Subject: Patrol robot for substations

We sell inspection equipment to grid operators and their service firms, and want to add a four-wheeled inspection robot with pan-tilt cameras. It would patrol outdoor substations, stop at stored points and read meters and busbar temperatures, so that nobody has to walk the round. We expect to build 100 a year. It is a premium product: reliability comes before price, but unit cost will be watched.

The paths are paved, with sills up to 20 mm and ramps of 1 in 8. A magnetic strip with tags is already laid in them. The robot must turn on the spot, travel at 0.9 m/s or more and stand safely on a ramp without power. It may be 1050 mm long, 650 mm wide and 1.4 m high with its antenna, and weigh 90 kg at most, since four people must sometimes lift it over a trench. It lives outdoors in all weather.

It carries our daylight and thermal cameras, up to 2 kg each, on two 1/4-20 screws 40 mm apart. Looking level, the lenses must be at least 550 mm above the path. They must see all round, 80° up and 60° down, and return to an aim within 0.3°. Half a turn, or level to upright, should take no more than 4 s. It also carries our compact weather sensor and a 730 mm rod antenna.

The system runs on 48 V, for 5 hours between charges. One person must be able to change the battery on site with hand tools. Staff work in the compound, so the robot must slow down for a person and stop at a light touch, even if its computer has failed.

We have a general metal shop with welding, machining and 3D printers. Around us are foundries, moulders, forging and stamping firms, extruders, spinners, thermoformers, gear cutters, rubber and foam cutters, platers, painters and board assemblers.

---

**What turning on the spot costs**

Turning in place sets the drive torque, not the ramp. At the 90 kg limit the weight is 883 N. On dry concrete, with friction of 0.8, the tyres scrub sideways at half the wheelbase: 883 × 0.8 × 0.195 = 138 N m. The two sides push at half the track, 0.236 m, so each needs 292 N, or 48 N m at a 330 mm tyre. A ramp of 1 in 8 asks only 110 N in all. The wheelbase is therefore short, 390 mm against a track of 472 mm.

Steered wheels would avoid the scrub, but need linkages and cannot turn in place without large steering angles. Four wheel motors would each have to be nearly as strong as one side's motor, because on uneven paving one wheel may carry its whole side. I use one motor a side, chained to both wheels.

**Two motors in a narrow tub**

A 400 W servo gives 1.27 N m at 3000 rpm. Through 50:1 at 85 per cent that is 54 N m and 60 rpm, or 1.04 m/s. The gear motor is 233 mm long and the tub 324 mm wide inside, so two cannot lie end to end. They lie side by side, 118 mm ahead of and behind the middle, with their axes 124 mm above the axles. That leaves the floor to the battery, with 26 mm between its top and the gearbox above it.

Each motor has a double sprocket with chains of 40 and 70 pitches. At the 110 N m peak, all on one chain, the pull is 110 / 0.0346 = 3.2 kN. An overhung gearbox shaft should not carry that, so a journal continues it into a bearing in the 10 mm drive rail. The same rail locates both wheel housings, which keeps the axles parallel.

Each stub axle runs in two 6205 bearings. With two wheels carrying the robot, one takes 441 N and scrubs with 353 N at the road. Bending at the hub's face is 353 × 165 + 441 × 18 = 66 N m, or 84 MPa in the 20 mm C45 shaft before the key seat's notch; fatigue there is still to be worked out. The rims are two spun halves of 4 mm aluminium, so the tyre goes on without levers.

**Where the head and the mast go**

A head on top of the mast would see over the whole robot, but would put its heaviest moving parts about a metre up. I put the head low at the front, with its tilt axis at 642 mm, and the mast behind it. The housings sweep less than 300 mm from the pan axis and the mast starts at 341 mm. The price is a blind sector. For a level view each camera's sight line meets the mast from about 8° to 44° off straight back, on one side. The robot must turn a little to see there.

**Aiming and holding still**

The cameras sit in separate housings on both ends of one hollow 25 mm shaft. They balance each other sideways, and either can be opened alone. Their weight lies about 70 mm ahead of the axis: 4 × 9.81 × 0.07 = 2.7 N m, against a rated 12 N m.

A spur or belt reduction would need a brake. I use a single-start worm and a 60-tooth wheel on both axes, behind a 4:3 belt, 80:1 in all. At about 47 per cent efficiency 12 N m asks 12 / (80 × 0.47) = 0.32 N m of a 0.55 N m stepper. Pan turns at 60°/s and tilt at 30°/s. Backlash of 0.11 mm at a radius of 45 mm is 0.14°. Absolute encoders read the outputs.

Pan runs on two taper roller bearings round a fixed hollow shaft. An 18-circuit slip ring lets it turn without end. A pin in a groove stops the tilt at 91° up and 75° down.

**A body that sheds rain**

At 100 a year the body is laser-cut and bent 5052 aluminium: a 3 mm welded tub, deck and saddles, and 2 mm covers. Cast or moulded shells of this size would need large tools. The saddles carry head and mast, so the covers only seal, and take handles, sensors and controls. Their M3 screws pass 5 mm holes, to absorb the scatter of bends and welds.

The two rounded noses are vacuum formed from 5 mm ASA, which asks for draft. Only the sonar cups, 1000 a year, earn an injection mould. The camera housings are extruded, with the screw lands in the section. Shafts are turned; head floor, sides and pedestal are milled, because they hold bearings or locate them.

**Meeting a person**

Rubber safety edges line both bumpers, but give only 11 mm after switching, too little at full speed. Four safety sonars in each nose therefore hold the speed to 0.15 m/s when anything is within 0.8 m. Slowing takes 0.12 × 1.04 + 1.04² / (2 × 3) = 0.31 m. A touch then uses 0.02 × 150 = 3 mm plus 3.75 mm of braking. A separate safety controller does this, and the stop button also opens the main contactor.

**Power and leads**

The 48 V, 20 Ah battery holds 960 Wh, or 192 W over 5 hours. Computer, radio, cameras, lamps and safety parts take about 80 W, which leaves about 110 W for motion, drive logic, brakes and losses. From the main breaker to the drives the heavy currents run as pairs, well above the guide sensor. The head's leads rise through its shaft, and a rubber bush holds the camera leads where they enter the tilt shaft.

Motors, drives, battery, chains, bearings, worm wheels and sonars are bought.

**Building it and opening it**

The tub is welded and coated first. Drive modules are lowered in, wheel units bedded on sealant and bolted through the walls, and chains closed. Deck, covers, head and mast follow. Hatch, rear nose and rear bumper form one tail: four screws and two plugs free it, and the battery slides out. Four screws, two plugs and a cable clip free the head.

**Against the brief**

- Size: met, 947 × 560 × 1249 mm. As it pans, the head reaches past bumper and tyres, to about 970 × 575 mm.
- Mass: budget 70 kg. A tally of the pieces comes nearer 80 kg; cameras of 2 kg add 3 kg, and the missing edges, tyre guards and battery heater more. Under 90 isn't shown: to be tallied in full and weighed.
- Lifting: not shown. Each handle takes 883 / 4 = 221 N through a 2 mm cover and its screws; to be worked out and load-tested.
- Speed: met on paper, 1.04 m/s.
- Turning: met on paper, at 48 of 54 N m before chain losses and rolling resistance. That is thin, so to be tested; grippier ground uses the motor's peak.
- Ramp: climbing met; holding by the motor brakes to be tested.
- Sills of 20 mm: met on paper on the level. The guide sensor's lowest setting is 30 mm, where its guard clears the road by 27 mm. The 7 mm left are thin when the robot nods, so to be tested. At a ramp's foot the guard dips about 12 mm and would strike a sill: does the buyer have any there? With the sensor at 20 mm the guard would clear only 17 mm and strike the sill, so the bracket's slots allow only 30 to 40 mm.
- Guide strip: met on paper at 30 mm; the sensor reads from 10 to 60 mm, and a sill lifts it by 24 mm. Set at 40 mm it loses the strip there, so the slots must be shortened.
- Lens height: met, 642 mm with the cameras level.
- View up and down: the tilt range is met, 91° and 75°. Steeply down to the sides and the rear, the robot's own body blocks the view: missed there.
- View all round: missed from a standing robot, because of the mast. For both misses of view, a question to the buyer: may the robot move along the path and turn on the spot until the target lies ahead?
- Aim within 0.3°: the gears use 0.14° and the sag of a 2 kg camera 0.10° when level and a little more when raised; the whole to be tested.
- Half a turn, and level to upright: 3 s each at full speed; the time to start and stop is to be tested, at the speed that the head's safety edges allow.
- Cameras, weather sensor and antenna: all have their mounts.
- Holding without power: the worm's lead angle is 4.8° and its friction angle about 5.3°, a thin margin under vibration. To be tested.
- Five hours: not shown. The draw of motion, drive logic, brakes and converters, and the battery's loss by cold and age, are to be worked out, then tested on a patrol.
- Battery change: met, though the whole tail must be lifted off.
- Slowing and touch: met on paper ahead and behind, with 6.75 of 11 mm; to be tested. A foot fits under the edges, 138 mm up, and can meet a tyre first: missed there, until the tyres have guards. The flanks, which swing as the robot turns, and the head have no safety edges: missed there. Both need them, with more pins in the head's plugs and a safety controller with more edge inputs, as all are taken; the head must stand higher by their depth, to keep a finger's 25 mm over the covers. The controller must also keep every turn slow enough for their travel; that speed is to be worked out. The flanks have (650 − 560) / 2 = 45 mm a side to spare.
- Weather: covers, hatch, head and shafts have seals. The wheel housings' flanges meet the tub's walls without a gasket, which would give under the screws; dry, they would let water in, so flanges and screw heads are bedded on non-setting sealant. To be tested. LiFePO4 cells must not charge in frost: a battery heater is needed, and isn't in the model. Heat in the sun is to be worked out.
- Cost: not costed.

**What comes next**

The model that follows has no safety edges on flanks and head yet. Its release waits for these points, and for the sums and tests named above.

1. Guard flanks, head and tyres, and prove that a touch stops them.
2. Get the buyer's answers on the view and on sills at a ramp's foot.
3. Add the battery heater, and shorten the guide bracket's slots.

design.py (build123d, millimetres) builds the pieces and their assembly, and ends with product, the parts list, where each made piece names the folder of its shop programs. Its other words: bodies: what moves as one, the first standing still; joins: how the copies of a body hold; joints: a tree, each at 0 in the pose drawn; flexible: thin and springy; stops: copies that meet at the end of a range; couples: gears, screws, belts and cables; rolls: how it runs on the floor; cables: drawn only; order: each copy with the way it comes from, and how far; show: about six seconds of the product at work; along: threaded on before the wire is fixed; yearly: how many are made in a year; spec: the ratings, loads, sizes and flows of such a product; drives: what moves each axis; tools: tool points with their payload. Part 1 of 6:

FILE: design.py
"""Four-wheeled, skid-steered inspection robot with a two-camera pan-tilt head. The front is toward -x, the left side toward -y."""

import math
from functools import cache

from build123d import *


# ---- Wheels
WHEELBASE = 390
TRACK = 472
TYRE_D, TYRE_W = 330, 88
AXLE_Z = TYRE_D / 2
BEAD_D = 152  # 6 inch rim
BEAD_GRIP = 1.2  # the tyre is so much tighter, on the radius
RIM_D, RIM_DEPTH = 186, 36
RIM_T, RIM_BEND_R = 4, 5  # the web bears the 5.6 kN of a tyre at 2 bar
RIM_FLANGE_Z = 30
RIM_BOLT_PCD, RIM_BOLTS = 92, 3
RIM_HOLE_PCD, RIM_HOLE_STEP = 104, 72
VALVE_ANGLE, VALVE_Z, VALVE_D = 106, 17, 10
VALVE_R, VALVE_L = 61, 19  # the bent valve's end points outward
WHEEL_ANGLE = 27
REAR_TEETH_ON = 9
HUB_BOSS_D, HUB_BOSS_L = 50, 14
HUB_FLANGE_D, HUB_FLANGE_T, HUB_NECK_D, HUB_NECK_L, HUB_BORE = 116, 10, 40, 4, 20
HUB_L = HUB_NECK_L + HUB_FLANGE_T + HUB_BOSS_L

# ---- Chassis
BODY_X = 25  # its middle lies behind the middle of the wheels
TUB_L, TUB_W, TUB_Z = 640, 330, 90
SHEET, BEND_R = 3, 3  # chassis sheet
THIN, THIN_R = 2, 2  # covers and trays
DECK_Z = 349  # top of the deck: the datum of all that stands on the chassis
GASKET_T, GASKET_GAP, GASKET_WASHER_D = 3, 2, 10  # foam, and the washers in it that the deck is drawn down on
TUB_TOP = DECK_Z - SHEET - GASKET_GAP
TUB_H = TUB_TOP - TUB_Z
FLOOR_Z = TUB_Z + SHEET
TUB_LIP = 26
DECK_SCREW_X, DECK_SCREW_Y = (-300, -100, 100, 300), 181  # from below
CHARGE_X, CHARGE_Z, CHARGE_D = 8, 287, 30
CHARGE_FLANGE, CHARGE_RIVET, CHARGE_CAP_D, CHARGE_CAP_OPEN = (44, 6), (19, 110), 40, 58  # the rivet's radius and angle; how far the cap stands open
ISOLATOR_AT, KEY_SWITCH_AT, SWITCH_DEPTH = (56, 312), (305, 315), 45  # x and z in the right wall
BREAKERS, BREAKERS_AT, BREAKER_PITCH, BREAKER_NECK = (72, 28, 28, 5), (-10, 320), 22, (10, 9)  # reset from outside, beside the isolator; a neck's diameter and length
DRAINS = [(-270, 125), (320, -125)]  # one-way, in the floor
HATCH_WAY, SILL_Z = (184, 129), 102  # the battery's way through the rear wall
HATCH_FOAM_T, HATCH_GAP = 6, 4  # its gasket and the battery's pad, as cut and as squeezed
HATCH_TOP, HATCH_FLANGE, HATCH_SKIRT, HATCH_HORN = 242, (252, 25), 20, (130, 332)  # the flanges' length and depth; the horns' inner edge and top
HATCH_SCREW, HATCH_SCREW_WAY_D = (153, -103), 13  # the upper two, reached through the nose's flange
HORN_L = 3.5  # an end wall's top corners fill the bend of the tub's lip
WALL_SOCKET_Z, WALL_SOCKET_Y = -20, -75  # for a nose's plug, and for the front bumper's
BATTERY_X, BATTERY_L, BATTERY_W, BATTERY_H = 167, 350, 175, 120  # just inside the rear hatch
BATTERY_GRIP, BATTERY_PLUG, PLUG_SCREW_Y, PLUG_BACK = (110, 70, 36), (40, 18, 12), 27, 25  # width, height and depth
BATTERY_PIN, BATTERY_PIN_PITCH = (6, 12), 20  # diameter and length
RUNNER_W, RUNNER_T, RUNNER_Y = 12, 8, 74  # they lift the battery over the sill
BATTERY_Z = FLOOR_Z + THIN + RUNNER_T
TRAY_X, TRAY_W, TRAY_H, TRAY_WINDOW = (-43, 340), 181, 22, (156, 128)
BATTERY_STOP, BATTERY_STOP_SCREW = (32, 100, 30), (22, 40)  # foot, width, roof
STOP_LIP, STOP_PLAY, STOP_PAD, HOOK_LEG = (14, 2), 0.5, (60, 16), 26
STOP_WINDOWS = [((0, s * 33), (70, 30)) for s in (-1, 1)]  # above and below the plug
SERVO_DRIVE = (118, 76, 34, 6)  # a cased unit: length, width, height, sockets
SERVO_DRIVE_Z = 275  # one on each end wall
CONTACTOR, CONTACTOR_AT = (70, 44, 58, 4), (-72, -35)  # these four stand across the floor, the heaviest currents furthest from the guide sensor
PRECHARGE, PRECHARGE_AT = (40, 24, 24, 1), (-72, 50)
CHOPPER, CHOPPER_AT = (80, 40, 30, 3), (-125, -34)
SAFETY, SAFETY_AT = (96, 40, 34, 6), (-190, 12)
GUIDE, GUIDE_Z, GUIDE_NECK_Y, GUIDE_SCREW_Y = (164, 30, 28), 30, 72, 60  # under the front of the floor; its face's height over the road
GUIDE_GUARD, GUIDE_STEM_W, GUIDE_SLOT, GUIDE_ADJUST = (190, 36, 3), 96, (35, 112), 10  # the guard's width and depth, and how far it hangs below the face
EAR, SOCKET_Z, SOCKET_DEPTH = 7, 27, 3  # from a unit's case to its fixing holes; the sockets in its side

# ---- Wheel drive; _Y sizes count outward from the robot's middle plane
WALL_Y = TUB_W / 2
RAIL_T = 10
RAIL_Y = WALL_Y - SHEET - RAIL_T
RAIL_PAD_D, RAIL_BAR_H, RAIL_CORNER_R = 104, 56, 12
RAIL_WINDOWS = [((-106, 0), (60, 28)), ((16, 0), (108, 28)), ((113, 74), (68, 48)), ((118, 175), (76, 52)), ((188, 115), (70, 58)), ((48, 126), (70, 38))]  # centre and size
HOUSING_SPIGOT_D, HOUSING_SPIGOT_L = 62, 20
HOUSING_FLANGE_D, HOUSING_FLANGE_T, HOUSING_PCD = 100, 10, 84
HOUSING_D, HOUSING_L, HOUSING_LIP = 64, 69, 3
HOUSING_Y = WALL_Y - HOUSING_SPIGOT_L
AXLE_BEARING = (25, 52, 15)  # 6205
AXLE_SEAL = (32, 52, 7)  # its land is also the outer bearing's shoulder
AXLE_SPACER_L = 24
BEARING_Y = (HOUSING_Y + HOUSING_LIP, HOUSING_Y + HOUSING_LIP + AXLE_BEARING[2] + AXLE_SPACER_L)
CIRCLIP_Y = BEARING_Y[1] + AXLE_BEARING[2]
CIRCLIP_T, CIRCLIP_GROOVE_D, CIRCLIP_GROOVE_W = 2, 55, 2.15  # DIN 472, 52 x 2
HUB_Y = TRACK / 2 - RIM_T - HUB_FLANGE_T - HUB_NECK_L
CHAIN_PITCH, CHAIN_ROLLER, CHAIN_GAP, CHAIN_PLATE_T, CHAIN_PLATE_H = 12.7, 8.51, 7.75, 1.6, 11.8  # ISO 606 08B-1
SHORT_LINKS, LONG_LINKS = 40, 70
TEETH, TOOTH_W, SPROCKET_D, SPROCKET_HUB_D, SPROCKET_L = 17, 7.2, 74, 50, 28
TOOTH_ANGLE = 360 / TEETH
SPROCKET_R = CHAIN_PITCH / 2 / math.sin(math.pi / TEETH)
SPROCKET_SPACER_L, AXLE_WASHER_T = 10, 6
SPROCKET_Y = BEARING_Y[0] - SPROCKET_SPACER_L - SPROCKET_L
AXLE_Y = SPROCKET_Y + 1
AXLE_THREAD, AXLE_THREAD_L, AXLE_RELIEF_L = 16, 25, 3.5
SHORT_SPAN, LONG_SPAN = [(links - TEETH) * CHAIN_PITCH / 2 for links in (SHORT_LINKS, LONG_LINKS)]
MOTOR_X = (LONG_SPAN**2 - SHORT_SPAN**2) / (2 * WHEELBASE)
MOTOR_RISE = math.sqrt(SHORT_SPAN**2 - (WHEELBASE / 2 - MOTOR_X) ** 2)
SHORT_HEADING, LONG_HEADING = [math.degrees(math.atan2(-MOTOR_RISE, s * WHEELBASE / 2 - MOTOR_X)) for s in (1, -1)]
SHORT_CHAIN_Y, LONG_CHAIN_Y = SPROCKET_Y + SPROCKET_L - TOOTH_W / 2, SPROCKET_Y + TOOTH_W / 2
MOTOR_BEARING, MOTOR_BEARING_SEAT = (17, 30, 7), (26, 7.5)  # 6903 in the rail, beyond both chains; the seat's shoulder and depth
MOTOR_BEARING_Y = RAIL_Y + MOTOR_BEARING_SEAT[1] - MOTOR_BEARING[2]
JOURNAL_SPIGOT_L, JOURNAL_FLANGE, JOURNAL_NECK_D, JOURNAL_SCREW_SEAT = 2.5, (38, 5), 21, (11, 7)
JOURNAL_Y = SPROCKET_Y + SPROCKET_L - JOURNAL_SPIGOT_L
JOURNAL_L = MOTOR_BEARING_Y + MOTOR_BEARING[2] - JOURNAL_Y
TENSIONER, TENSIONER_GAP, TENSIONER_SCREWS = (42, 60, 26), 15, [(-14, -24), (14, -64)]  # its body, and how far that lies from the chain's pins
TENSIONER_ALONG, TENSIONER_SPACER_L, SHOE, PLUNGER_D = (80, 138), 20, (42, 8, 18), 12
GUARD_T, GUARD_X, GUARD_EDGES, GUARD_ROOF, GUARD_CUT = 1, (15, 276), (-8, 48), 32, 20  # along the long chain from its axle, and across it
GUARD_SCREWS, GUARD_SPACER_L = [(52, 4), (240, 4)], 55  # between the strands
GUARD_Y = RAIL_Y - GUARD_SPACER_L - GUARD_T
MOTOR_PLATE_Y, MOTOR_PLATE_T, MOTOR_PLATE_BORE, PILOT_DEPTH = 95, 8, 44, 3.5
POST_WASHER_T = 4
POSTS, POST_D = [(55, 38), (-55, 38), (-55, -35), (45, -55)], 18  # about the motor's axis, clear of both chains
POST_L = RAIL_Y - MOTOR_PLATE_Y - MOTOR_PLATE_T
GEARBOX_D, GEARBOX_L, GEARBOX_PILOT, GEARBOX_PCD = 80, 98, 60, 70  # 80 mm planetary gearbox
GEARBOX_SHAFT, GEARBOX_SHAFT_L, GEARBOX_COLLAR = 20, 40, (25, 4)
SERVO_W, SERVO_L = 60, 135  # 60 mm frame with brake and encoder
AXLE_KEY, HUB_KEY, MOTOR_KEY, HEAD_KEY = (8, 7, 20, 4), (6, 6, 20, 3.5), (6, 6, 28, 3.5), (6, 6, 14, 3.5)  # DIN 6885 A: width, height, length, depth in the shaft
MOTOR_KEY_Z = GEARBOX_SHAFT_L - 4 - MOTOR_KEY[2] / 2
KEY_ROOM = 0.3  # above a key

# ---- Covers; x counts from the body's middle, z from the deck
COVER_L, COVER_W, COVER_CORNER, COVER_EDGE_Z, COVER_SLOPE = 764, 430, 73, 3, 49
END_TOP_Z, MID_TOP_Z = 98, 54
END_SEAM_X, MID_SEAM_X = 131, 125
SEAM_GAP = 0.7  # from a facet to the line of its ridge; the ridges are TIG welded shut and dressed
HANDLE_X, HANDLE_UP, HANDLE_CENTRES, HANDLE_H, HANDLE_W = 215, 21, 96, 24, 14  # _UP sizes count up the facet from its lower edge
HANDLE_PLATE = (112, 22)
COVER_BOLT = (232, 102)
COVER_SCREWS = [(150, 70), (194, 70), (264, 70), (155, 110), (264, 110)]
TOP_SCREWS = [(156, s * y) for s in (-1, 1) for y in (88, 112)]  # beside the pedestal
COVER_HOLE, SEAL_WASHER = {3: 5, 6: 8.5}, (8, 1)  # the covers' holes float 1 each way, for the scatter of bends and welds; a sealing washer shuts each small one
ROW_SCREWS, ROW_PITCH, ROW_UP = 5, 21, 14
SIDE_SONAR_X, SIDE_SONAR_UP, SIDE_SONAR_D = 82, 28, 22
SONAR_Y, SONAR_Z, SONAR_POCKET_D, SONAR_DEPTH, SONAR_D = 76, 45, 36, 21, 22
CUP_WALL, CUP_FLANGE, CUP_DRAFT, CUP_R = 2.5, 6, 1.5, 0.6
LUG_Y, LUG_X, LUG_UP = 70, 146, 19  # bright screws along an end cover's lower edge
LUG_W, LUG_FOOT, LUG_H, LUG_R = 14, 30, 20, 4
VENT_UP, VENT_D = 116, 6
GROMMET_HOLE = 12
LEAD_SOCKETS, LEAD_SOCKET_D, LEAD_PLUG_TURN = [(268, 46), (226, 46)], 16, 45  # the head's plugs, on the far side of the front cover
LEAD_PLUG_Z, LEAD_PLUG_ARM = 8, (20, 17)  # reach and height
EDGE_SOCKET_AT = (343, -153)  # the rear bumper's plug hangs under the deck
LEAD_CLIP_UP, SIDE_CLIP_X, SIDE_CLIP_UP = 104, (36, 250), 43  # screws of the clips that keep the leads under the hoods' sweep
MOUNT_X, MOUNT_BOLT = 205, (50, 62)  # head in front, mast behind
ANTENNA_WAY_D = 20  # in the rear cover
CONNECTOR_AT, STOP_AT, BUTTON_AT = (-42, 103), (-8, 110), (47, 103)
CONNECTOR_LEAD_Z = 18
PANEL_D, PANEL_HOLE = 22, 22.3  # IEC 60947-5-1 panel hole
GASKET_W, SEAL_W = 7, 9
SADDLE_GAP, ARCH_T, ARCH_SQUEEZE = 3, 8, 1.5  # an end cover's top lies on spacers, and its open edge on a foam arch
SADDLE_TOP_Z = END_TOP_Z - THIN - SADDLE_GAP
SADDLE_X, SADDLE_SLOPE_L, SADDLE_LEG_W, SADDLE_FOOT, SADDLE_FOOT_W = (127, 280), 56, 250, 25, 340
SADDLE_SCREWS = [(112, -145), (112, 145), (295, -90), (295, 90)]
SADDLE_WAYS, SADDLE_WAY = (-95, 0, 95), (76, 22)  # cable openings
SADDLE_WINDOWS = [((MOUNT_X, 0), (84, 84)), ((MOUNT_X + 5, -98), (76, 32)), ((MOUNT_X + 5, 98), (76, 32))]
SADDLE_LEG_WINDOWS = [((y, -40), (62, 44)) for y in (-78, 0, 78)]  # in its outer leg
CLEAT_L, CLEAT_Y, CLEAT_H, CLEAT_SCREW = 104, (186, 207), 20, (31, 196)
DECK_WAYS, DECK_WAY = [(-7, -70), (-205, 0)], (120, 36)  # cable openings
DECK_WINDOWS = [((0, 10), (120, 70)), ((0, 82), (160, 30)), ((204, -43), (110, 110)), ((204, 65), (86, 60)), ((0, 135), (160, 44)), ((10, -128), (80, 36)), ((-204, -82), (92, 52)), ((-204, 82), (92, 52))]
COMPUTER, COMPUTER_AT = (130, 100, 50, 6), (204, -45)
RADIO, RADIO_AT = (96, 56, 34, 3), (204, 72)
SWITCH, SWITCH_AT = (90, 44, 34, 5), (10, -128)
CONVERTER, CONVERTER_AT = (104, 64, 36, 4), [(-204, -82), (-204, 82)]
BASE_BOARD, BASE_BOARD_AT, BASE_BOARD_HOLE = (150, 100), (0, 10), (70, 45)
BASE_PLUGS = {
    "supply": (-64, -32), "front sonars": (-64, -14), "head": (-64, 8), "stop": (-64, 28),
    "safety supply": (-57, -42), "safety inputs": (-31, -42), "front edges": (-7, -42), "front nose": (7, -42), "drives": (23.5, -42), "rear nose": (40, -42), "rear edges": (58, -42),
    "computer": (64, -25), "rear sonars": (64, 22), "weather": (-20, 42),
}
BOARD_T, BOARD_SPACER_L = 1.6, 8

# ---- Noses and bumpers, the same at both ends; x counts from the body's middle, z from the deck
BUMPER_Z = -191
NOSE_ROWS = [(BUMPER_Z, 451, 161, 72), (-156, 449, 160, 72), (-97, 388, 134, 42), (-84, 365, 113, 28), (-SHEET, 358, 110, 28)]  # z, front, half width at the chassis, corner radius
NOSE_WALL, NOSE_DRAFT, NOSE_WASHER_T = 3.2, 4, 1
LAMP_Y, LAMP_Z, LAMP_D, POD_D, POD_L, POD_EDGE_R, POD_WEB = 131, -67, 44, 63, 41, 5, (-36, -34)
NOSE_SCREWS = [(s * y, z) for s in (-1, 1) for y, z in ((140, -25), (155, -120))]
NOSE_NOTCHES, NOSE_NOTCH_D = [(s * EDGE_SOCKET_AT[1], -5) for s in (-1, 1)], 28  # the flange slides out past the socket under the deck
NOSE_RIBS, NOSE_RIB_PITCH, NOSE_RIB_R, NOSE_RIB_H, NOSE_RIB_END = 6, 25, 12, 1.5, 12  # down the slope
NOSE_SONAR_Y, NOSE_SONAR_TURN = 52, 40  # in the skirt: two ahead, and one on each corner
NOSE_SONAR_MOUTH = 25  # a lead-in, which holds the bead of glue
BUMPER_FRONT, BUMPER_TIP, BUMPER_HEEL, BUMPER_WAIST = (452, 135), (418, 260), (405, 256, 215), (388, 183)  # the heel keeps 20 from a front tyre
BUMPER_TAB_Y, BUMPER_TAB_H, BUMPER_SCREW_Y, BUMPER_SCREW_Z = (114, 162), 64, (126, 150), -226
BUMPER_RIB_Y, BUMPER_BAR_X, BUMPER_BAR_H, BUMPER_BAR_END, EDGE_LEAD_Z = 138, 402, 22, (208, 10), -14
RIB_WAY_X, BUMPER_WINDOWS = 342, [((366, s * 56), (44, 92)) for s in (-1, 1)]  # under the nose
EDGE_T, EDGE_H, EDGE_TONGUE, EDGE_SCREW_IN = 18, 22, 14, 6  # an edge switches after 3 and gives 11 more
FRONT_EDGE_L, WING_EDGE_L = 262, 128
FRONT_EDGE_SCREWS, WING_EDGE_SCREWS = (-118, 118), (-45, 45)
EDGE_STUD, EDGE_STUD_X, EDGE_STUD_Y = (6, 2), 10, (-126, 0, 126)  # on top of a front edge

# ---- Mast; x counts from the body's middle, z from the top of the rear cover
MAST_X, MAST_W, MAST_H, MAST_T, MAST_CORNER = (136, 296), 200, 430, 5, (38, 41)
MAST_HOLE_X, MAST_HOLE_Z, MAST_HOLE_D, MAST_HOLE_PITCH, MAST_HOLES = 183, 61, 64, 77, 5
MAST_BACK_X = 272
MAST_BACK_HOLE_D, MAST_BACK_HOLE_Z, MAST_BACK_HOLES = 50, 208, (84, 96, 2, 3)  # two columns: pitches and counts
MAST_BOLT_Y = 78  # four round heads on the back plate's face, which hold the antenna's stay and the weather sensor's bracket
BRACKET_W, BRACKET_LEG, BRACKET_SCREW = 110, 44, (45, 33)
BRACKET_WINDOW = ((-60, 0), 44)  # in the weather sensor's shelf: centre and diameter
STAY_Z, STAY_HOLE_D = 428, 25
CLIP_AT, CLIP_H, CLIP_SCREW, CLIP_T = (60, 70), 5.8, 12, 1.6  # P-clip behind the back plate
ANTENNA_X, ANTENNA_Z, ANTENNA_D, ANTENNA_L, ANTENNA_FOOT = 226, 72, 20, 730, (36, 65)
WEATHER_X, WEATHER_Z, WEATHER_D, WEATHER_BODY_H, WEATHER_H, WEATHER_PCD = 392, 235, 72, 85, 180, 44

# ---- Head; z counts from the tilt axis
PAN_POSE, TILT_POSE = 38, 37
TILT_Z = 642
PEDESTAL_W, PEDESTAL_CORNER, PEDESTAL_FLANGE_T, PEDESTAL_H = 146, 14, 10, 51
NECK, NECK_R = (112, 104), 12
PEDESTAL_WALL, PEDESTAL_ROOF = 8, 8
CHEEK_Y, CHEEK_H, CHEEK_PLAY, CHEEK_SCREW_X, FOOT_WINDOW = 34, 16, 0.05, 24, (84, 64)  # the foot's spigot in the neck
GLAND_Y, GLAND_Z, GLAND_D, GLAND_L = 22, 27, 16, 19
BARREL_R, BARREL_X, BARREL_END, CREASE_R = 90, 35, 42, 6  # BARREL_END: degrees below the axis
HEAD_W, SKIRT_X, HEAD_BOTTOM = 176, 97, -122
SIDE_T, SIDE_LIP, SIDE_EDGE_R, HEAD_FLOOR_T, HEAD_FLOOR_EDGE = 16, 4, 2, 12, 1.5
SHELL_PLAY, TAPE_T, TAPE_W = 1.25, 2, 9  # foam tape against each side's lip seals the shell
HEAD_FLOOR_Z = HEAD_BOTTOM + HEAD_FLOOR_T
SIDE_Y = HEAD_W / 2 - SIDE_T
SIDE_POCKETS = [((-70, -4), (78, 72)), ((70, -4), (78, 72)), ((0, -70), (172, 50)), ((0, 55), (26, 48)), ((-60, 54), (30, 34)), ((60, 54), (30, 34))]  # centre and size
SIDE_POCKET_DEPTH = 13.5
SIDE_SCREW_X, SHELL_FLANGE, SHELL_SCREW = 70, 18, (86, 45)
SHELL_SEAM, SHELL_STRAP, STRAP_SCREW = 0.5, (32, 143), (8, 48)  # the shell's halves meet on a strap under its crown
CROWN_GASKET_T, CROWN_GASKET_L = 1.5, HEAD_W - 2 * (SIDE_LIP + TAPE_W) + 1  # on the strap; it runs on over both sides and presses into their tapes
TIE_ROD_AT, TIE_ROD_D = (85, 45), 12
SHAFT_D, SHAFT_BORE, COLLAR_D = 25, 14, 30  # both head shafts
PAN_BEARING, PAN_CUP_W, PAN_SEAL = (25, 47, 15), 11.5, (30, 47, 7)  # 32005
PAN_NECK_D, PAN_NECK_H = 90, 20
PAN_SPIGOT_D, PAN_PCD, PAN_SHOULDER, PAN_SHOULDER_Z = 60, 76, (41, 5), -112
PAN_FLANGE_D, PAN_FLANGE_T, PAN_FLANGE_PCD, PAN_NUT_H = 68, 8, 56, 7
SLIP_RING_D, SLIP_RING_L, SLIP_RING_FLANGE, SLIP_RING_PCD, SLIP_ROTOR_D = 22, 33, (44.5, 2.4), 35, 8  # capsule slip ring
WELL_D, WELL_DEPTH, WELL_FLANGE_D, WELL_T, WELL_R = 62, 18, 79, 1, 3  # under the front cover, for the slip ring's leads
RING_LEAD_D, RING_LEAD_Y = 3.5, (2, 27)  # two bundles leave its end face, and turn up again in the well
TILT_BEARING, TILT_SEAL = (25, 37, 7), (25, 35, 7)  # 6805
TILT_SEAL_DEPTH, TILT_SHOULDER_D = 7.5, 33  # the seal goes in last, from outside, so a pressing sleeve reaches the bearing's inner ring
TILT_LIMITS = (-75, 91)  # down, where the hoods keep a finger's 25 from cover and stop button, and up
TILT_PIN, TILT_PIN_R, TILT_PIN_ANGLE, TILT_GROOVE = (5, 18), 24.5, 45, (6, 4.5)  # the end stop: a pin in the left flange
MODULE, WHEEL_TEETH, WORM_D, BACKLASH = 1.5, 60, 18, 0.1
WORM_LEAD = math.pi * MODULE
LEAD_ANGLE = math.degrees(math.atan(MODULE / WORM_D))
WORM_CENTRES = (MODULE * WHEEL_TEETH + WORM_D) / 2
WHEEL_HUB_D, WHEEL_HUB_L, WHEEL_FACE = 40, 8, 14
WHEEL_RIM_D, WHEEL_WEB_T, WHEEL_GASH_R = 76, 5, 14
WHEEL_HOLE_D, WHEEL_HOLE_PCD, WHEEL_HOLES = 14, 58, 6
WHEEL_L = WHEEL_HUB_L + WHEEL_FACE
WORM_L, WORM_NECK_D, WORM_END, WORM_FLAT = 30, 12, 65, (9, 0.5)
WORM_BEARING, WORM_SHIM_T = (8, 22, 7), 0.5  # 608, and the shim that is chosen to take out its end play
WORM_H = 33  # above the face that carries the worm's carrier
CARRIER, CARRIER_CHEEK, CARRIER_BASE_T, CARRIER_SCREW = (34, 86, 49), 10, 8, (11.5, 28)
DOWEL, DOWEL_HOLE_L, CARRIER_DOWEL_Y, SIDE_DOWEL_X = (4, 16), 9.5, 19, 45  # two to each worm carrier and each side
DOWEL_SLOT = (5, 4.02)  # the second dowel of each pair slips into a slot that points at the first
STEPPER_PLATE_T, STEPPER_PLATE_SCREWS = 4, [(-10, 6), (10, 6), (-12, 18.5), (12, 18.5)]
STEPPER_W, STEPPER_L, STEPPER_HOLES, STEPPER_PILOT, STEPPER_SHAFT, STEPPER_FLANGE_T = 56.4, 41, 47.14, 38.1, 6.35, 5  # NEMA 23
BELT_PITCH, BELT_W, PULLEY_TEETH, BELT_CENTRES, PULLEY_L = 2, 6, (30, 40), 49.9, 16  # GT2, 170 long
ENCODER_D, ENCODER_T, READER, READER_R, READER_HOLES = 41, 6, (26, 12, 18.5), 27.5, 16
BRIDGE_H, BRIDGE_POSTS, LEAD_TUBE_D, BRIDGE_HOLE_D = 60, [(-18, 58), (6, 58)], 10, 14
HEAD_BOARD, HEAD_BOARD_X, HEAD_BOARD_HOLE = (136, 52), -67, (63, 21)
HEAD_PLUGS = {"supply": (0, -17), "pan motor": (35, 2), "tilt motor": (-35, 2), "pan encoder": (-46, -17), "tilt encoder": (46, -17), "thermal": (-28, -17), "daylight": (28, -17)}
WHEEL_SEAT = WORM_H - WHEEL_FACE / 2 - WHEEL_HUB_L  # the hub's end above the carrier's face
PAN_SHAFT_Z = DECK_Z + END_TOP_Z + PEDESTAL_H - PEDESTAL_ROOF - PAN_FLANGE_T - TILT_Z
PAN_WHEEL_Z = HEAD_FLOOR_Z + WHEEL_SEAT
PAN_NUT_Z = PAN_WHEEL_Z + WHEEL_L + ENCODER_T
READER_SPACER_L = HEAD_FLOOR_Z + BRIDGE_H - PAN_NUT_Z - (WHEEL_SEAT - ENCODER_T)  # sets the pan's reader level with its ring
TILT_WHEEL_Y = WHEEL_SEAT - SIDE_Y
TILT_WAY_Y, TILT_WAY_D = 20, 14  # where the camera leads enter the shaft
TILT_WAY = (3 * TILT_WAY_D, TILT_WAY_D - 2)
LEAD_BUSH_T, LEAD_BUSH_GRIP, LEAD_BUSH_HOLE_D = 5, 0.6, 3.6  # the rubber in that slot is so much wider, and its holes grip leads of 4
LEAD_BUSH_HOLES = [(2, 12), (-2, -12)]  # thermal, daylight: across and along the shaft, so that they pass each other in its bore

# ---- Cameras; z counts forward from the tilt axis, y upward
CAMERA_Y = 165
CASE_R, CASE_CROWN_Y, CASE_KNEE_Y, CASE_FLOOR = 63, 5, -33, (38, -71)
CASE_WALL, CASE_SIDE_WALL = 2.5, 7
CASE_GROOVE = (3, 4)
CASE_FRONT, CASE_BACK = 134, -120
CASE_SCREWS = [(-50, -38), (50, -38), (-50.5, 27), (50.5, 27)]
CASE_GASKET_T, CASE_GAP = 1, 0.8  # as cut and as squeezed
CAP_POCKET, CAP_POCKET_R, CAP_POCKET_DEPTH = ((0, -2), (86, 124)), 40, 7  # centre and size
BEZEL_T, HOOD_L, HOOD_T, CAP_T = 14, 46, 4, 10
WINDOW_D, THERMAL_WINDOW_D = 82, 42
GLASS_D, GLASS_T, GLASS_SEAT = 88, 3, 11
FLANGE_D, FLANGE_T, FLANGE_SPIGOT, FLANGE_PCD, FLANGE_ANGLES = 70, 13, (36, 2), 54, (198, 242, 298, 342)
FLANGE_Y = CAMERA_Y - CASE_R - FLANGE_T
CROSS_SCREW_R = 27.5  # its head's seat in the flange
O_RING_CORD, O_RING_SEAT, CASE_BORE_D = 2, (28.2, 4.8), 25.4  # between shaft and housing
TILT_HALF = CAMERA_Y - CASE_R + CASE_SIDE_WALL
CAMERA_TRAY, CAMERA_TRAY_T, CAMERA_TRAY_Y, CAMERA_TAB_SCREW, CAMERA_FEET = (96, 56, 34), 5, -32, (18, -58), (50, 90)

# ---- Cables
HARNESS_Z, UNDER_DECK_Z = DECK_Z + SOCKET_Z, DECK_Z - 17
CABLE_BEND = 3.5  # radius, in diameters

# ---- Holes and fasteners
CLEAR = {3: 3.4, 4: 4.5, 5: 5.5, 6: 6.6, 8: 9, 10: 11}
COUNTERBORE = {3: (6, 3.5), 5: (10, 5.5)}
CAP_HEAD = {3: (5.5, 2.5), 4: (7, 3), 5: (8.5, 4), 6: (10, 5), 8: (13, 6), 10: (16, 8)}  # ISO 4762: head, key
BUTTON_HEAD = {3: (5.7, 1.65, 2), 4: (7.6, 2.2, 2.5), 5: (9.5, 2.75, 3), 6: (10.5, 3.3, 4)}  # ISO 7380: head, height, key
SUNK_HEAD = {6: (13.44, 4)}  # ISO 10642: head, key
HEX_HEAD = {10: (16, 6.4)}  # ISO 4017: across flats, height
CLINCH = {4: (5.4, 7.9, 2), 5: (6.4, 8.7, 2), 6: (8.7, 11, 4)}  # hole, body, height
BLIND_NUT = (10, 8)  # closed M5 clinch nut: height, depth of thread
LARGE_WASHER = (15, 1.2)  # ISO 7093 M5
LEAD_IN = 0.5
EDGE_BREAK, FINGER_D = 0.3, 12  # round the deck and the mast's plates, and in each of their openings that a finger enters
SLIP = 0.04  # taken off a spigot
AXLE_PRESS, HEAD_PRESS = 0.025, 0.015  # interference of the ball bearings in their aluminium seats, N7
RING_PRESS = 0.01  # of the wheel bearings on their axle, k5
CUP_PRESS, CONE_PRESS = 0.05, 0.02  # of a taper bearing's cup in aluminium, and of its cone

UP = (Align.CENTER, Align.CENTER, Align.MIN)
DOWN = (Align.CENTER, Align.CENTER, Align.MAX)
FLIP = Rot(180, 0, 0)


# ---- Shapes and places that several pieces use
def polar(r, angle):
    return (r * math.cos(math.radians(angle)), r * math.sin(math.radians(angle)))


def bolt_circle(d, count, start=0):
    return [polar(d / 2, start + 360 * k / count) for k in range(count)]


def corners(x, y, centre=(0, 0)):
    return [(centre[0] + i * x, centre[1] + j * y) for i in (-1, 1) for j in (-1, 1)]


def both_sides(half):
    """An outline from its half at +y."""
    return [(x, -y) for x, y in half[::-1]] + list(half)


def ears(size, centre=(0, 0), along_y=False):
    """The two fixing holes of a cased unit."""
    reach = size[0] / 2 + EAR
    return [(centre[0] + (0 if along_y else s * reach), centre[1] + (s * reach if along_y else 0)) for s in (-1, 1)]


def outline(points):
    """A polygon that faces +z, whichever way round its points run."""
    area = sum(a[0] * b[1] - b[0] * a[1] for a, b in zip(points, points[1:] + points[:1]))
    return Face(Wire.make_polygon(points if area > 0 else points[::-1]))


def windows(openings, r):
    """Rounded rectangles, each from its centre and size."""
    with BuildSketch() as sketch:
        for centre, size in openings:
            with Locations(centre):
                RectangleRounded(*size, r)
    return sketch.sketch


def offset_line(points, distance):
    """An open polyline moved to its left."""
    ways = [(Vector(b) - Vector(a)).normalized() for a, b in zip(points, points[1:])]
    lefts = [Vector(-w.Y, w.X) for w in ways]
    moved = [Vector(p) + (a + b) * (distance / (1 + a.dot(b))) for p, a, b in zip(points, lefts[:1] + lefts, lefts + lefts[-1:])]
    return [(p.X, p.Y) for p in moved]


def strip(points, t, r):
    """The section of a bent sheet: the points run along one face, the metal lies to their left, r is the inside radius."""
    other = offset_line(points, t)
    with BuildSketch() as section:
        add(outline(list(points) + other[::-1]))
        for k in range(1, len(points) - 1):
            turns_left = (Vector(points[k]) - Vector(points[k - 1])).cross(Vector(points[k + 1]) - Vector(points[k])).Z > 0
            fillet(section.vertices().sort_by_distance(points[k])[0], r + t if turns_left else r)
            fillet(section.vertices().sort_by_distance(other[k])[0], r if turns_left else r + t)
    return section.sketch


def fold(on, start, end, angle, t, r):
    """A bend along an edge of the sheet that lies under the plane: the bend, and the plane of the next wall, which runs toward its -y."""
    a, b = on.from_local_coords(start), on.from_local_coords(end)
    edge = Plane(a, x_dir=b - a, z_dir=on.z_dir)
    pivot = Axis(a + on.z_dir * (-r - t if angle > 0 else r), b - a)
    face = Face(Wire.make_polygon([a, b, b - on.z_dir * t, a - on.z_dir * t]))
    turned = Face.make_rect(1, 1, edge).rotate(pivot, angle)
    return Solid.revolve(face, abs(angle), pivot if angle > 0 else pivot.reverse()), Plane(turned.center(), x_dir=b - a, z_dir=turned.normal_at())


def contour(steps, inside=False, z=0, edge=LEAD_IN):
    """Points (radius, z) of a turned face from its steps (diameter, length), with a lead-in on each edge that stands out."""
    way, points = -1 if inside else 1, []
    for k, (d, length) in enumerate(steps):
        r = d / 2
        first = k == 0 or way * (d - steps[k - 1][0]) > 2 * edge
        last = k == len(steps) - 1 or way * (d - steps[k + 1][0]) > 2 * edge
        points += [(r - way * edge, z), (r, z + edge)] if first else [(r, z)]
        z += length
        points += [(r, z - edge), (r - way * edge, z)] if last else [(r, z)]
    return points


def half_section(outer, inner=None):
    return Plane.XZ * outline(outer + (inner or [(0, outer[0][1]), (0, outer[-1][1])])[::-1])


def key_seat(key, d, z):
    """The pocket for a key in a shaft along z, open toward +x."""
    with BuildPart() as seat:
        with BuildSketch(Plane.YZ.offset(d / 2 - key[3])):
            with Locations((0, z)):
                SlotOverall(key[2], key[0], rotation=90)
        extrude(amount=key[1])
    return seat.part


def keyway_top(key, d):
    return d / 2 - key[3] + key[1] + KEY_ROOM


def keyway(key, d):
    """The section of a broached keyway toward +x."""
    return outline([(0, -key[0] / 2), (keyway_top(key, d), -key[0] / 2), (keyway_top(key, d), key[0] / 2), (0, key[0] / 2)])


def facet(x, y, heading):
    """On a cover's facet at its lower edge: x along the edge, y up the slope, z outward."""
    return Pos(x, y, COVER_EDGE_Z) * Rot(0, 0, heading + 90) * Rot(COVER_SLOPE, 0, 0)


def on_side(side, x, up):
    return facet(x, side * COVER_W / 2, side * 90) * Pos(0, up)


def run(z):
    """How far a facet has drawn in at this height."""
    return (z - COVER_EDGE_Z) / math.tan(math.radians(COVER_SLOPE))


def cover_half(inset, seam=None):
    """Half the covers' octagon at +x, drawn in from the lower edge."""
    x, y, cut = COVER_L / 2 - inset, COVER_W / 2 - inset, COVER_CORNER - inset * (2 - math.sqrt(2))
    return both_sides([(x, y - cut), (x - cut, y)] + ([(seam, y)] if seam else []))


def octagon(inset):
    return outline(cover_half(inset) + [(-x, -y) for x, y in cover_half(inset)])


SONAR_FACETS = [(COVER_L / 2, s * SONAR_Y, 0) for s in (-1, 0, 1)] + [((COVER_L - COVER_CORNER) / 2, s * (COVER_W - COVER_CORNER) / 2, s * 45) for s in (-1, 1)]
SONAR_UP = (SONAR_Z - COVER_EDGE_Z) / math.sin(math.radians(COVER_SLOPE))
SONAR_FRAMES = [Pos(x, y, SONAR_Z) * Rot(0, 0, heading) * Pos(-run(SONAR_Z), 0) for x, y, heading in SONAR_FACETS]
ROW_X = [(k - (ROW_SCREWS - 1) / 2) * ROW_PITCH for k in range(ROW_SCREWS)]
LUG_FACETS = [(COVER_L / 2, s * LUG_Y, 0) for s in (-1, 0, 1)] + [(LUG_X, s * COVER_W / 2, s * 90) for s in (-1, 1)]
VENT = facet(COVER_L / 2, 0, 0) * Pos(0, VENT_UP)
LEAD_CLIP_SCREW = facet(*SONAR_FACETS[3]) * Pos(0, LEAD_CLIP_UP)
SIDE_CLIP_SCREWS = [on_side(1, x, SIDE_CLIP_UP) for x in SIDE_CLIP_X]  # middle cover, rear cover
MOUNT_BOLTS = corners(*MOUNT_BOLT, (MOUNT_X, 0))
WING_ANGLE = math.degrees(math.atan2(BUMPER_FRONT[0] - BUMPER_TIP[0], BUMPER_TIP[1] - BUMPER_FRONT[1]))
FRONT_EDGE = Pos(BUMPER_FRONT[0], 0, BUMPER_Z)
WING_EDGES = [Pos((BUMPER_FRONT[0] + BUMPER_TIP[0]) / 2, s * (BUMPER_FRONT[1] + BUMPER_TIP[1]) / 2, BUMPER_Z) * Rot(0, 0, s * WING_ANGLE) for s in (-1, 1)]
EDGE_SCREWS = [edge * Pos(-EDGE_SCREW_IN, y) for edge, row in [(FRONT_EDGE, FRONT_EDGE_SCREWS)] + [(wing, WING_EDGE_SCREWS) for wing in WING_EDGES] for y in row]
BUMPER_SCREWS = [(s * y, BUMPER_SCREW_Z) for s in (-1, 1) for y in BUMPER_SCREW_Y]
WALL_SOCKETS = [(0, WALL_SOCKET_Z), (WALL_SOCKET_Y, BUMPER_Z + EDGE_LEAD_Z)]
HATCH_SCREWS = BUMPER_SCREWS[1::2] + [(s * HATCH_SCREW[0], HATCH_SCREW[1]) for s in (-1, 1)]  # the lower two pass the bumper's tabs
HATCH_NUTS = NOSE_SCREWS + BUMPER_SCREWS[::2]
GUIDE_SLOTS = [(s * GUIDE_SLOT[0], GUIDE_SLOT[1] - DECK_Z) for s in (-1, 1)]
SERVO_DRIVE_SCREWS = ears(SERVO_DRIVE, (0, SERVO_DRIVE_Z - DECK_Z))
STOP_X, STOP_TOP = BATTERY_X - BATTERY_L / 2, RUNNER_T + BATTERY_H + STOP_PLAY
STOP_FEET = [(-BATTERY_STOP_SCREW[0], s * BATTERY_STOP_SCREW[1]) for s in (-1, 1)]
BATTERY_STOP_SCREWS = [(STOP_X + x, y) for x, y in STOP_FEET]
PLUG_SEAT = Plane((-SHEET, 0, RUNNER_T + BATTERY_H / 2), x_dir=(0, -1, 0), z_dir=(-1, 0, 0))  # on a stop's back
PLUG_SCREWS = [(s * PLUG_SCREW_Y, 0) for s in (-1, 1)]
FLOOR_UNITS = [(CONTACTOR, CONTACTOR_AT), (PRECHARGE, PRECHARGE_AT), (CHOPPER, CHOPPER_AT), (SAFETY, SAFETY_AT)]
FLOOR_SCREWS = [p for size, at in FLOOR_UNITS for p in ears(size, at, True)]
GUIDE_SCREWS = [(s * GUIDE_SCREW_Y, GUIDE[2] / 2) for s in (-1, 1)]  # from the sensor's face
GUIDE_LEAD = (BODY_X - TUB_L / 2 + GUIDE[1] / 2, -GUIDE_NECK_Y)
BREAKER_NECKS = [(k * BREAKER_PITCH, 0) for k in (-1, 0, 1)]
UNIT_SCREWS = ears(COMPUTER, COMPUTER_AT, True) + ears(RADIO, RADIO_AT) + ears(SWITCH, SWITCH_AT) + [p for at in CONVERTER_AT for p in ears(CONVERTER, at)]
DECK_SCREWS = [(x, s * DECK_SCREW_Y) for s in (-1, 1) for x in DECK_SCREW_X]
SADDLE_FEET = SADDLE_SCREWS + [(-x, -y) for x, y in SADDLE_SCREWS]
HOUSING_SCREWS = bolt_circle(HOUSING_PCD, 4, 45)
RIM_HOLES = [polar(RIM_HOLE_PCD / 2, k * RIM_HOLE_STEP) for k in range(1, 5)]
GEARBOX_SCREWS = bolt_circle(GEARBOX_PCD, 4, 45)
RAIL_POSTS = [(MOTOR_X + x, MOTOR_RISE + y) for x, y in POSTS]
SHORT_RUN, LONG_RUN = Pos(MOTOR_X, MOTOR_RISE) * Rot(0, 0, SHORT_HEADING), Pos(-WHEELBASE / 2, 0) * Rot(0, 0, LONG_HEADING + 180)  # on the rail, x from sprocket to sprocket
STRANDS = [line * Pos(along, -SPROCKET_R) for line, along in zip((SHORT_RUN, LONG_RUN), TENSIONER_ALONG)]  # where a shoe meets each lower strand
TENSIONER_TAPS = [(strand * Pos(*at)).position for strand in STRANDS for at in TENSIONER_SCREWS]
GUARD_TAPS = [(LONG_RUN * Pos(*at)).position for at in GUARD_SCREWS]
FLANGE_SCREWS = [polar(FLANGE_PCD / 2, angle) for angle in FLANGE_ANGLES]
SIDE_CARRIER_SCREWS = corners(CARRIER_SCREW[1], CARRIER_SCREW[0], (0, WORM_CENTRES))
FLOOR_CARRIER_SCREWS = corners(*CARRIER_SCREW, (WORM_CENTRES, 0))
HEAD_BOARD_SCREWS = corners(HEAD_BOARD_HOLE[1], HEAD_BOARD_HOLE[0], (HEAD_BOARD_X, 0))
SIDE_SCREWS = corners(SIDE_SCREW_X, SIDE_Y + SIDE_T / 2)
TIE_RODS = [(s * TIE_ROD_AT[0], TIE_ROD_AT[1]) for s in (-1, 1)]
GLANDS = [Location((-NECK[0] / 2, s * GLAND_Y, GLAND_Z), (0, -90, 0)) for s in (-1, 1)]
CHEEK_SCREWS = [Location((x, y, PEDESTAL_FLANGE_T + CHEEK_H / 2), (math.copysign(90, -y), 0, 0)) for x, y in corners(CHEEK_SCREW_X, NECK[1] / 2)]
CARRIER_DOWELS = [(CARRIER_SCREW[0], s * CARRIER_DOWEL_Y) for s in (-1, 1)]
FLOOR_CARRIER_DOWELS, SIDE_CARRIER_DOWELS = [(WORM_CENTRES + x, y) for x, y in CARRIER_DOWELS], [(y, WORM_CENTRES + x) for x, y in CARRIER_DOWELS]
SIDE_DOWELS = corners(SIDE_DOWEL_X, SIDE_Y + SIDE_T / 2)
CARRIER_DOWEL_HOLE, CARRIER_DOWEL_SLOT = CARRIER_DOWELS
SIDE_DOWEL_HOLES, SIDE_DOWEL_SLOTS = SIDE_DOWELS[:2], SIDE_DOWELS[2:]

# ---- Chassis
def make_tub():
    w, lip = TUB_W / 2, TUB_W / 2 + TUB_LIP
    with BuildPart() as tub:
        with BuildSketch(Plane.YZ.offset(BODY_X)):
            add(strip([(-lip, TUB_H - SHEET), (-w, TUB_H - SHEET), (-w, 0), (w, 0), (w, TUB_H - SHEET), (lip, TUB_H - SHEET)], SHEET, BEND_R))
        extrude(amount=TUB_L / 2, both=True)
        with BuildSketch(Plane.XZ):
            with Locations((-WHEELBASE / 2, AXLE_Z - TUB_Z), (WHEELBASE / 2, AXLE_Z - TUB_Z)):
                Circle(HOUSING_SPIGOT_D / 2 + 0.5)
                with Locations(*HOUSING_SCREWS):
                    Circle(CLEAR[8] / 2)
        extrude(amount=TUB_W, both=True, mode=Mode.SUBTRACT)
        with BuildSketch(Plane.XZ):  # charging socket, on the left
            with Locations((CHARGE_X, CHARGE_Z - TUB_Z)):
                Circle(CHARGE_D / 2 + 0.2)
        extrude(amount=TUB_W, mode=Mode.SUBTRACT)
        with BuildSketch(Plane.XZ):  # isolator, brake release and breakers, on the right
            for (x, z), d in ((ISOLATOR_AT, CHARGE_D + 0.4), (KEY_SWITCH_AT, PANEL_HOLE)):
                with Locations((x, z - TUB_Z)):
                    Circle(d / 2)
            with Locations((BREAKERS_AT[0], BREAKERS_AT[1] - TUB_Z)), Locations(*BREAKER_NECKS):
                Circle(BREAKER_NECK[0] / 2 + 0.2)
        extrude(amount=-TUB_W, mode=Mode.SUBTRACT)
        with BuildSketch():  # clinch nuts, the guide sensor's lead and the drains
            with Locations(*FLOOR_SCREWS, *BATTERY_STOP_SCREWS):
                Circle(CLINCH[5][0] / 2)
            with Locations(GUIDE_LEAD, *DRAINS):
                Circle(GROMMET_HOLE / 2)
        extrude(amount=SHEET, mode=Mode.SUBTRACT)
        with Locations(*[(BODY_X + x, y, TUB_H) for x, y in DECK_SCREWS]):  # wide, for the weldment's scatter
            Hole(CLEAR[6] / 2, SHEET)
    return tub.part


def wall_outline(plugs, nuts):
    w, floor, top, bend = TUB_W / 2 - SHEET, FLOOR_Z - DECK_Z, TUB_TOP - DECK_Z, BEND_R + SHEET
    with BuildSketch() as flat:
        with Locations((0, floor)):
            Rectangle(2 * w, TUB_H - SHEET, align=(Align.CENTER, Align.MIN))
        fillet(flat.vertices().group_by(Axis.Y)[0], BEND_R)
        with Locations((0, top)):
            Rectangle(2 * (w + HORN_L), bend, align=(Align.CENTER, Align.MAX))
        with Locations((-w - bend, top - bend), (w + bend, top - bend)):
            Circle(bend, mode=Mode.SUBTRACT)
        with Locations(*plugs):
            Circle(LEAD_SOCKET_D / 2 + 0.15, mode=Mode.SUBTRACT)
        with Locations(*nuts, *SERVO_DRIVE_SCREWS):
            Circle(CLINCH[5][0] / 2, mode=Mode.SUBTRACT)
    return flat.sketch


def make_front_wall():
    with BuildPart() as wall:
        extrude(wall_outline(WALL_SOCKETS, NOSE_SCREWS + BUMPER_SCREWS + GUIDE_SLOTS), SHEET)
    return wall.part


def hatch_way(margin=0):
    return windows([((0, SILL_Z + HATCH_WAY[1] / 2 - DECK_Z), [size + 2 * margin for size in HATCH_WAY])], 4 + margin)


def make_end_wall():  # at the rear
    with BuildPart() as wall:
        with BuildSketch():
            add(wall_outline(WALL_SOCKETS[:1], HATCH_SCREWS))
            add(hatch_way(), mode=Mode.SUBTRACT)
        extrude(amount=SHEET)
    return wall.part


def make_hatch():  # it carries the rear nose and bumper, and is flanged on all four sides to press its gasket evenly
    corner, (length, depth), (inner, peak) = SHEET + BEND_R, HATCH_FLANGE, HATCH_HORN
    w, h, face = TUB_W / 2, length / 2, Plane.XY.offset(SHEET)
    low, top, peak = FLOOR_Z - DECK_Z, HATCH_TOP - DECK_Z, peak - DECK_Z
    half = [(w, low), (w, peak), (inner, peak), (inner, top - 2), (h, top - 2), (h, top)]
    flanges = [((-h, low), (h, low), -90, depth), ((h, top), (-h, top), -90, depth), ((w, low), (w, peak), 90, HATCH_SKIRT), ((-w, peak), (-w, low), 90, HATCH_SKIRT)]
    with BuildPart() as hatch:
        with BuildSketch():
            add(outline(half + [(-x, y) for x, y in half[::-1]]))
            with Locations(*HATCH_SCREWS):
                Circle(CLEAR[5] / 2, mode=Mode.SUBTRACT)
            with Locations(*HATCH_NUTS):
                Circle(CLINCH[5][0] / 2, mode=Mode.SUBTRACT)
        extrude(amount=SHEET)
        for a, b, angle, leg in flanges:
            bend, wall = fold(face, a, b, angle, SHEET, BEND_R)
            add(bend)
            with BuildSketch(wall):
                Rectangle(math.dist(a, b), leg - corner, align=(Align.MIN, Align.MAX))
            extrude(amount=-SHEET)
    return hatch.part


def make_hatch_gasket():
    with BuildPart() as gasket:
        with BuildSketch():
            add(hatch_way(SEAL_W))
            add(hatch_way(), mode=Mode.SUBTRACT)
        extrude(amount=HATCH_FOAM_T)
    return gasket.part


def make_guide_bracket():
    """On the front wall; x outward from the wall, z from the sensor's face. It wraps the sensor's front and ends, and two slots let it be set higher, not lower."""
    (width, depth, below), (slot_y, slot_z) = GUIDE_GUARD, GUIDE_SLOT
    w, stem, top = width / 2, GUIDE_STEM_W / 2, slot_z + 2 * GUIDE_ADJUST - GUIDE_Z
    half = [(width, -below), (width, GUIDE[2]), (w - 2 * GUIDE_ADJUST, GUIDE[2]), (stem, TUB_Z - GUIDE_Z), (stem, top)]
    with BuildPart() as guard:
        with BuildSketch(Plane.XY.offset(-below)):
            add(strip([(-depth, w), (0, w), (0, -w), (-depth, -w)], SHEET, BEND_R))
        extrude(amount=top + below)
        with BuildSketch(Plane.YZ) as front:
            add(outline(half + [(-y, z) for y, z in half[::-1]]))
            fillet(front.vertices().group_by(Axis.Y)[-1], 5)
            with Locations(*GUIDE_SCREWS):
                Circle(CLEAR[5] / 2, mode=Mode.SUBTRACT)
            with Locations((0, slot_z - GUIDE_ADJUST / 2 - GUIDE_Z)), GridLocations(2 * slot_y, 0, 2, 1):  # the screws stand at their upper ends
                SlotCenterToCenter(GUIDE_ADJUST, CLEAR[5], rotation=90, mode=Mode.SUBTRACT)
        extrude(amount=depth, both=True, mode=Mode.INTERSECT)
    return guard.part


def make_battery_tray():  # leads the battery in from the hatch
    w = TRAY_W / 2
    with BuildPart() as tray:
        with BuildSketch(Plane.YZ.offset(TRAY_X[0])):
            add(strip([(-w, TRAY_H), (-w, 0), (w, 0), (w, TRAY_H)], THIN, THIN_R))
        extrude(amount=TRAY_X[1] - TRAY_X[0])
        with BuildSketch():
            with Locations(*[(BATTERY_X + s * BATTERY_L / 4, 0) for s in (-1, 1)]):  # welded to the floor along these
                RectangleRounded(*TRAY_WINDOW, 10)
            with Locations(*BATTERY_STOP_SCREWS):
                Circle(CLINCH[5][1] / 2)
        extrude(amount=THIN, mode=Mode.SUBTRACT)
    return tray.part


def make_battery_pad():  # on the hatch's hook: it presses the battery on to its plug
    with BuildPart() as pad:
        with BuildSketch():
            RectangleRounded(*STOP_PAD, 5)
        extrude(amount=HATCH_FOAM_T)
    return pad.part


def battery_claw(*foot):
    """The section of a leg on x = 0, whose roof reaches over the battery with a flared lip."""
    roof = BATTERY_STOP[2]
    return strip([*foot, (0, STOP_TOP), (roof, STOP_TOP), (roof + STOP_LIP[0], STOP_TOP + STOP_LIP[1])], SHEET, BEND_R)


def make_battery_stop():  # it hooks over the battery's front end, and carries its plug
    foot, width, _ = BATTERY_STOP
    with BuildPart() as stop:
        with BuildSketch(Plane.XZ):
            add(battery_claw((-foot, 0), (0, 0)))
        extrude(amount=width / 2, both=True)
        with BuildSketch(PLUG_SEAT):
            RectangleRounded(BATTERY_PLUG[0] + 1, BATTERY_PLUG[1] + 1, 3)
            add(windows(STOP_WINDOWS, 8))
            with Locations(*PLUG_SCREWS):
                Circle(3 / 2)
        extrude(amount=-SHEET, mode=Mode.SUBTRACT)
        with Locations(*STOP_FEET):
            Hole(CLEAR[5] / 2)
    return stop.part


def make_battery_hook():  # welded to the hatch: with that off, nothing holds the battery
    with BuildPart() as hook:
        with BuildSketch(Plane.XZ):
            add(battery_claw((0, STOP_TOP - HOOK_LEG)))
        extrude(amount=BATTERY_STOP[1] / 2, both=True)
    return hook.part


def make_deck():
    with BuildPart() as deck:
        with BuildSketch():
            add(octagon(1))
            with Locations(*DECK_WAYS):
                SlotOverall(*DECK_WAY, mode=Mode.SUBTRACT)
            add(windows(DECK_WINDOWS, 12), mode=Mode.SUBTRACT)
            with Locations(EDGE_SOCKET_AT):
                Circle(LEAD_SOCKET_D / 2 + 0.15, mode=Mode.SUBTRACT)
            with Locations(*DECK_SCREWS, *SADDLE_FEET, *UNIT_SCREWS):
                Circle(CLINCH[5][0] / 2, mode=Mode.SUBTRACT)
            with Locations(*corners(*CLEAT_SCREW)):
                Circle(CLEAR[4] / 2, mode=Mode.SUBTRACT)
            with Locations(*corners(*BASE_BOARD_HOLE, BASE_BOARD_AT)):
                Circle(3 / 2, mode=Mode.SUBTRACT)
        extrude(amount=-SHEET)
    return deck.part


def make_deck_gasket():
    with BuildPart() as gasket:
        with BuildSketch():
            Rectangle(TUB_L, TUB_W + 2 * TUB_LIP)
            RectangleRounded(TUB_L - 2 * SEAL_W, 2 * (DECK_SCREW_Y - GASKET_WASHER_D), 5, mode=Mode.SUBTRACT)
            with Locations(*DECK_SCREWS):
                Circle(GASKET_WASHER_D / 2, mode=Mode.SUBTRACT)
        extrude(amount=GASKET_T)
    return gasket.part


def make_cover_gasket():
    with BuildPart() as gasket:
        with BuildSketch():
            add(octagon(0.5))
            add(octagon(0.5 + GASKET_W), mode=Mode.SUBTRACT)
        extrude(amount=GASKET_T)
    return gasket.part


# ---- Wheel drive
def drive_rail_blank():
    left, right, top = MOTOR_X + POSTS[1][0] - RAIL_CORNER_R, MOTOR_X + POSTS[0][0] + RAIL_CORNER_R, MOTOR_RISE + POSTS[0][1] + RAIL_CORNER_R
    with BuildPart() as rail:
        with BuildSketch():
            Rectangle(WHEELBASE, RAIL_BAR_H)
            with Locations((left, 0)):
                RectangleRounded(right - left, top, RAIL_CORNER_R, align=Align.MIN)
            with Locations((-WHEELBASE / 2, 0), (WHEELBASE / 2, 0)):
                Circle(RAIL_PAD_D / 2)
            for a, b in (TENSIONER_TAPS[2:], (GUARD_TAPS[0], (-WHEELBASE / 2, 0)), (GUARD_TAPS[1], RAIL_POSTS[2])):  # lobes for the long chain's tensioner and guard
                SlotCenterPoint((a + b) / 2, a, 2 * RAIL_CORNER_R - 2)
            add(windows(RAIL_WINDOWS, RAIL_CORNER_R), mode=Mode.SUBTRACT)
            with Locations((-WHEELBASE / 2, 0), (WHEELBASE / 2, 0)):
                Circle(HOUSING_SPIGOT_D / 2, mode=Mode.SUBTRACT)
            with Locations((MOTOR_X, MOTOR_RISE)):
                Circle(MOTOR_BEARING_SEAT[0] / 2, mode=Mode.SUBTRACT)
        extrude(amount=RAIL_T)
    return rail.part


RAIL_BORE_D, RAIL_TAPS = MOTOR_BEARING[1] - HEAD_PRESS, {8: RAIL_POSTS, 6: TENSIONER_TAPS, 5: GUARD_TAPS}
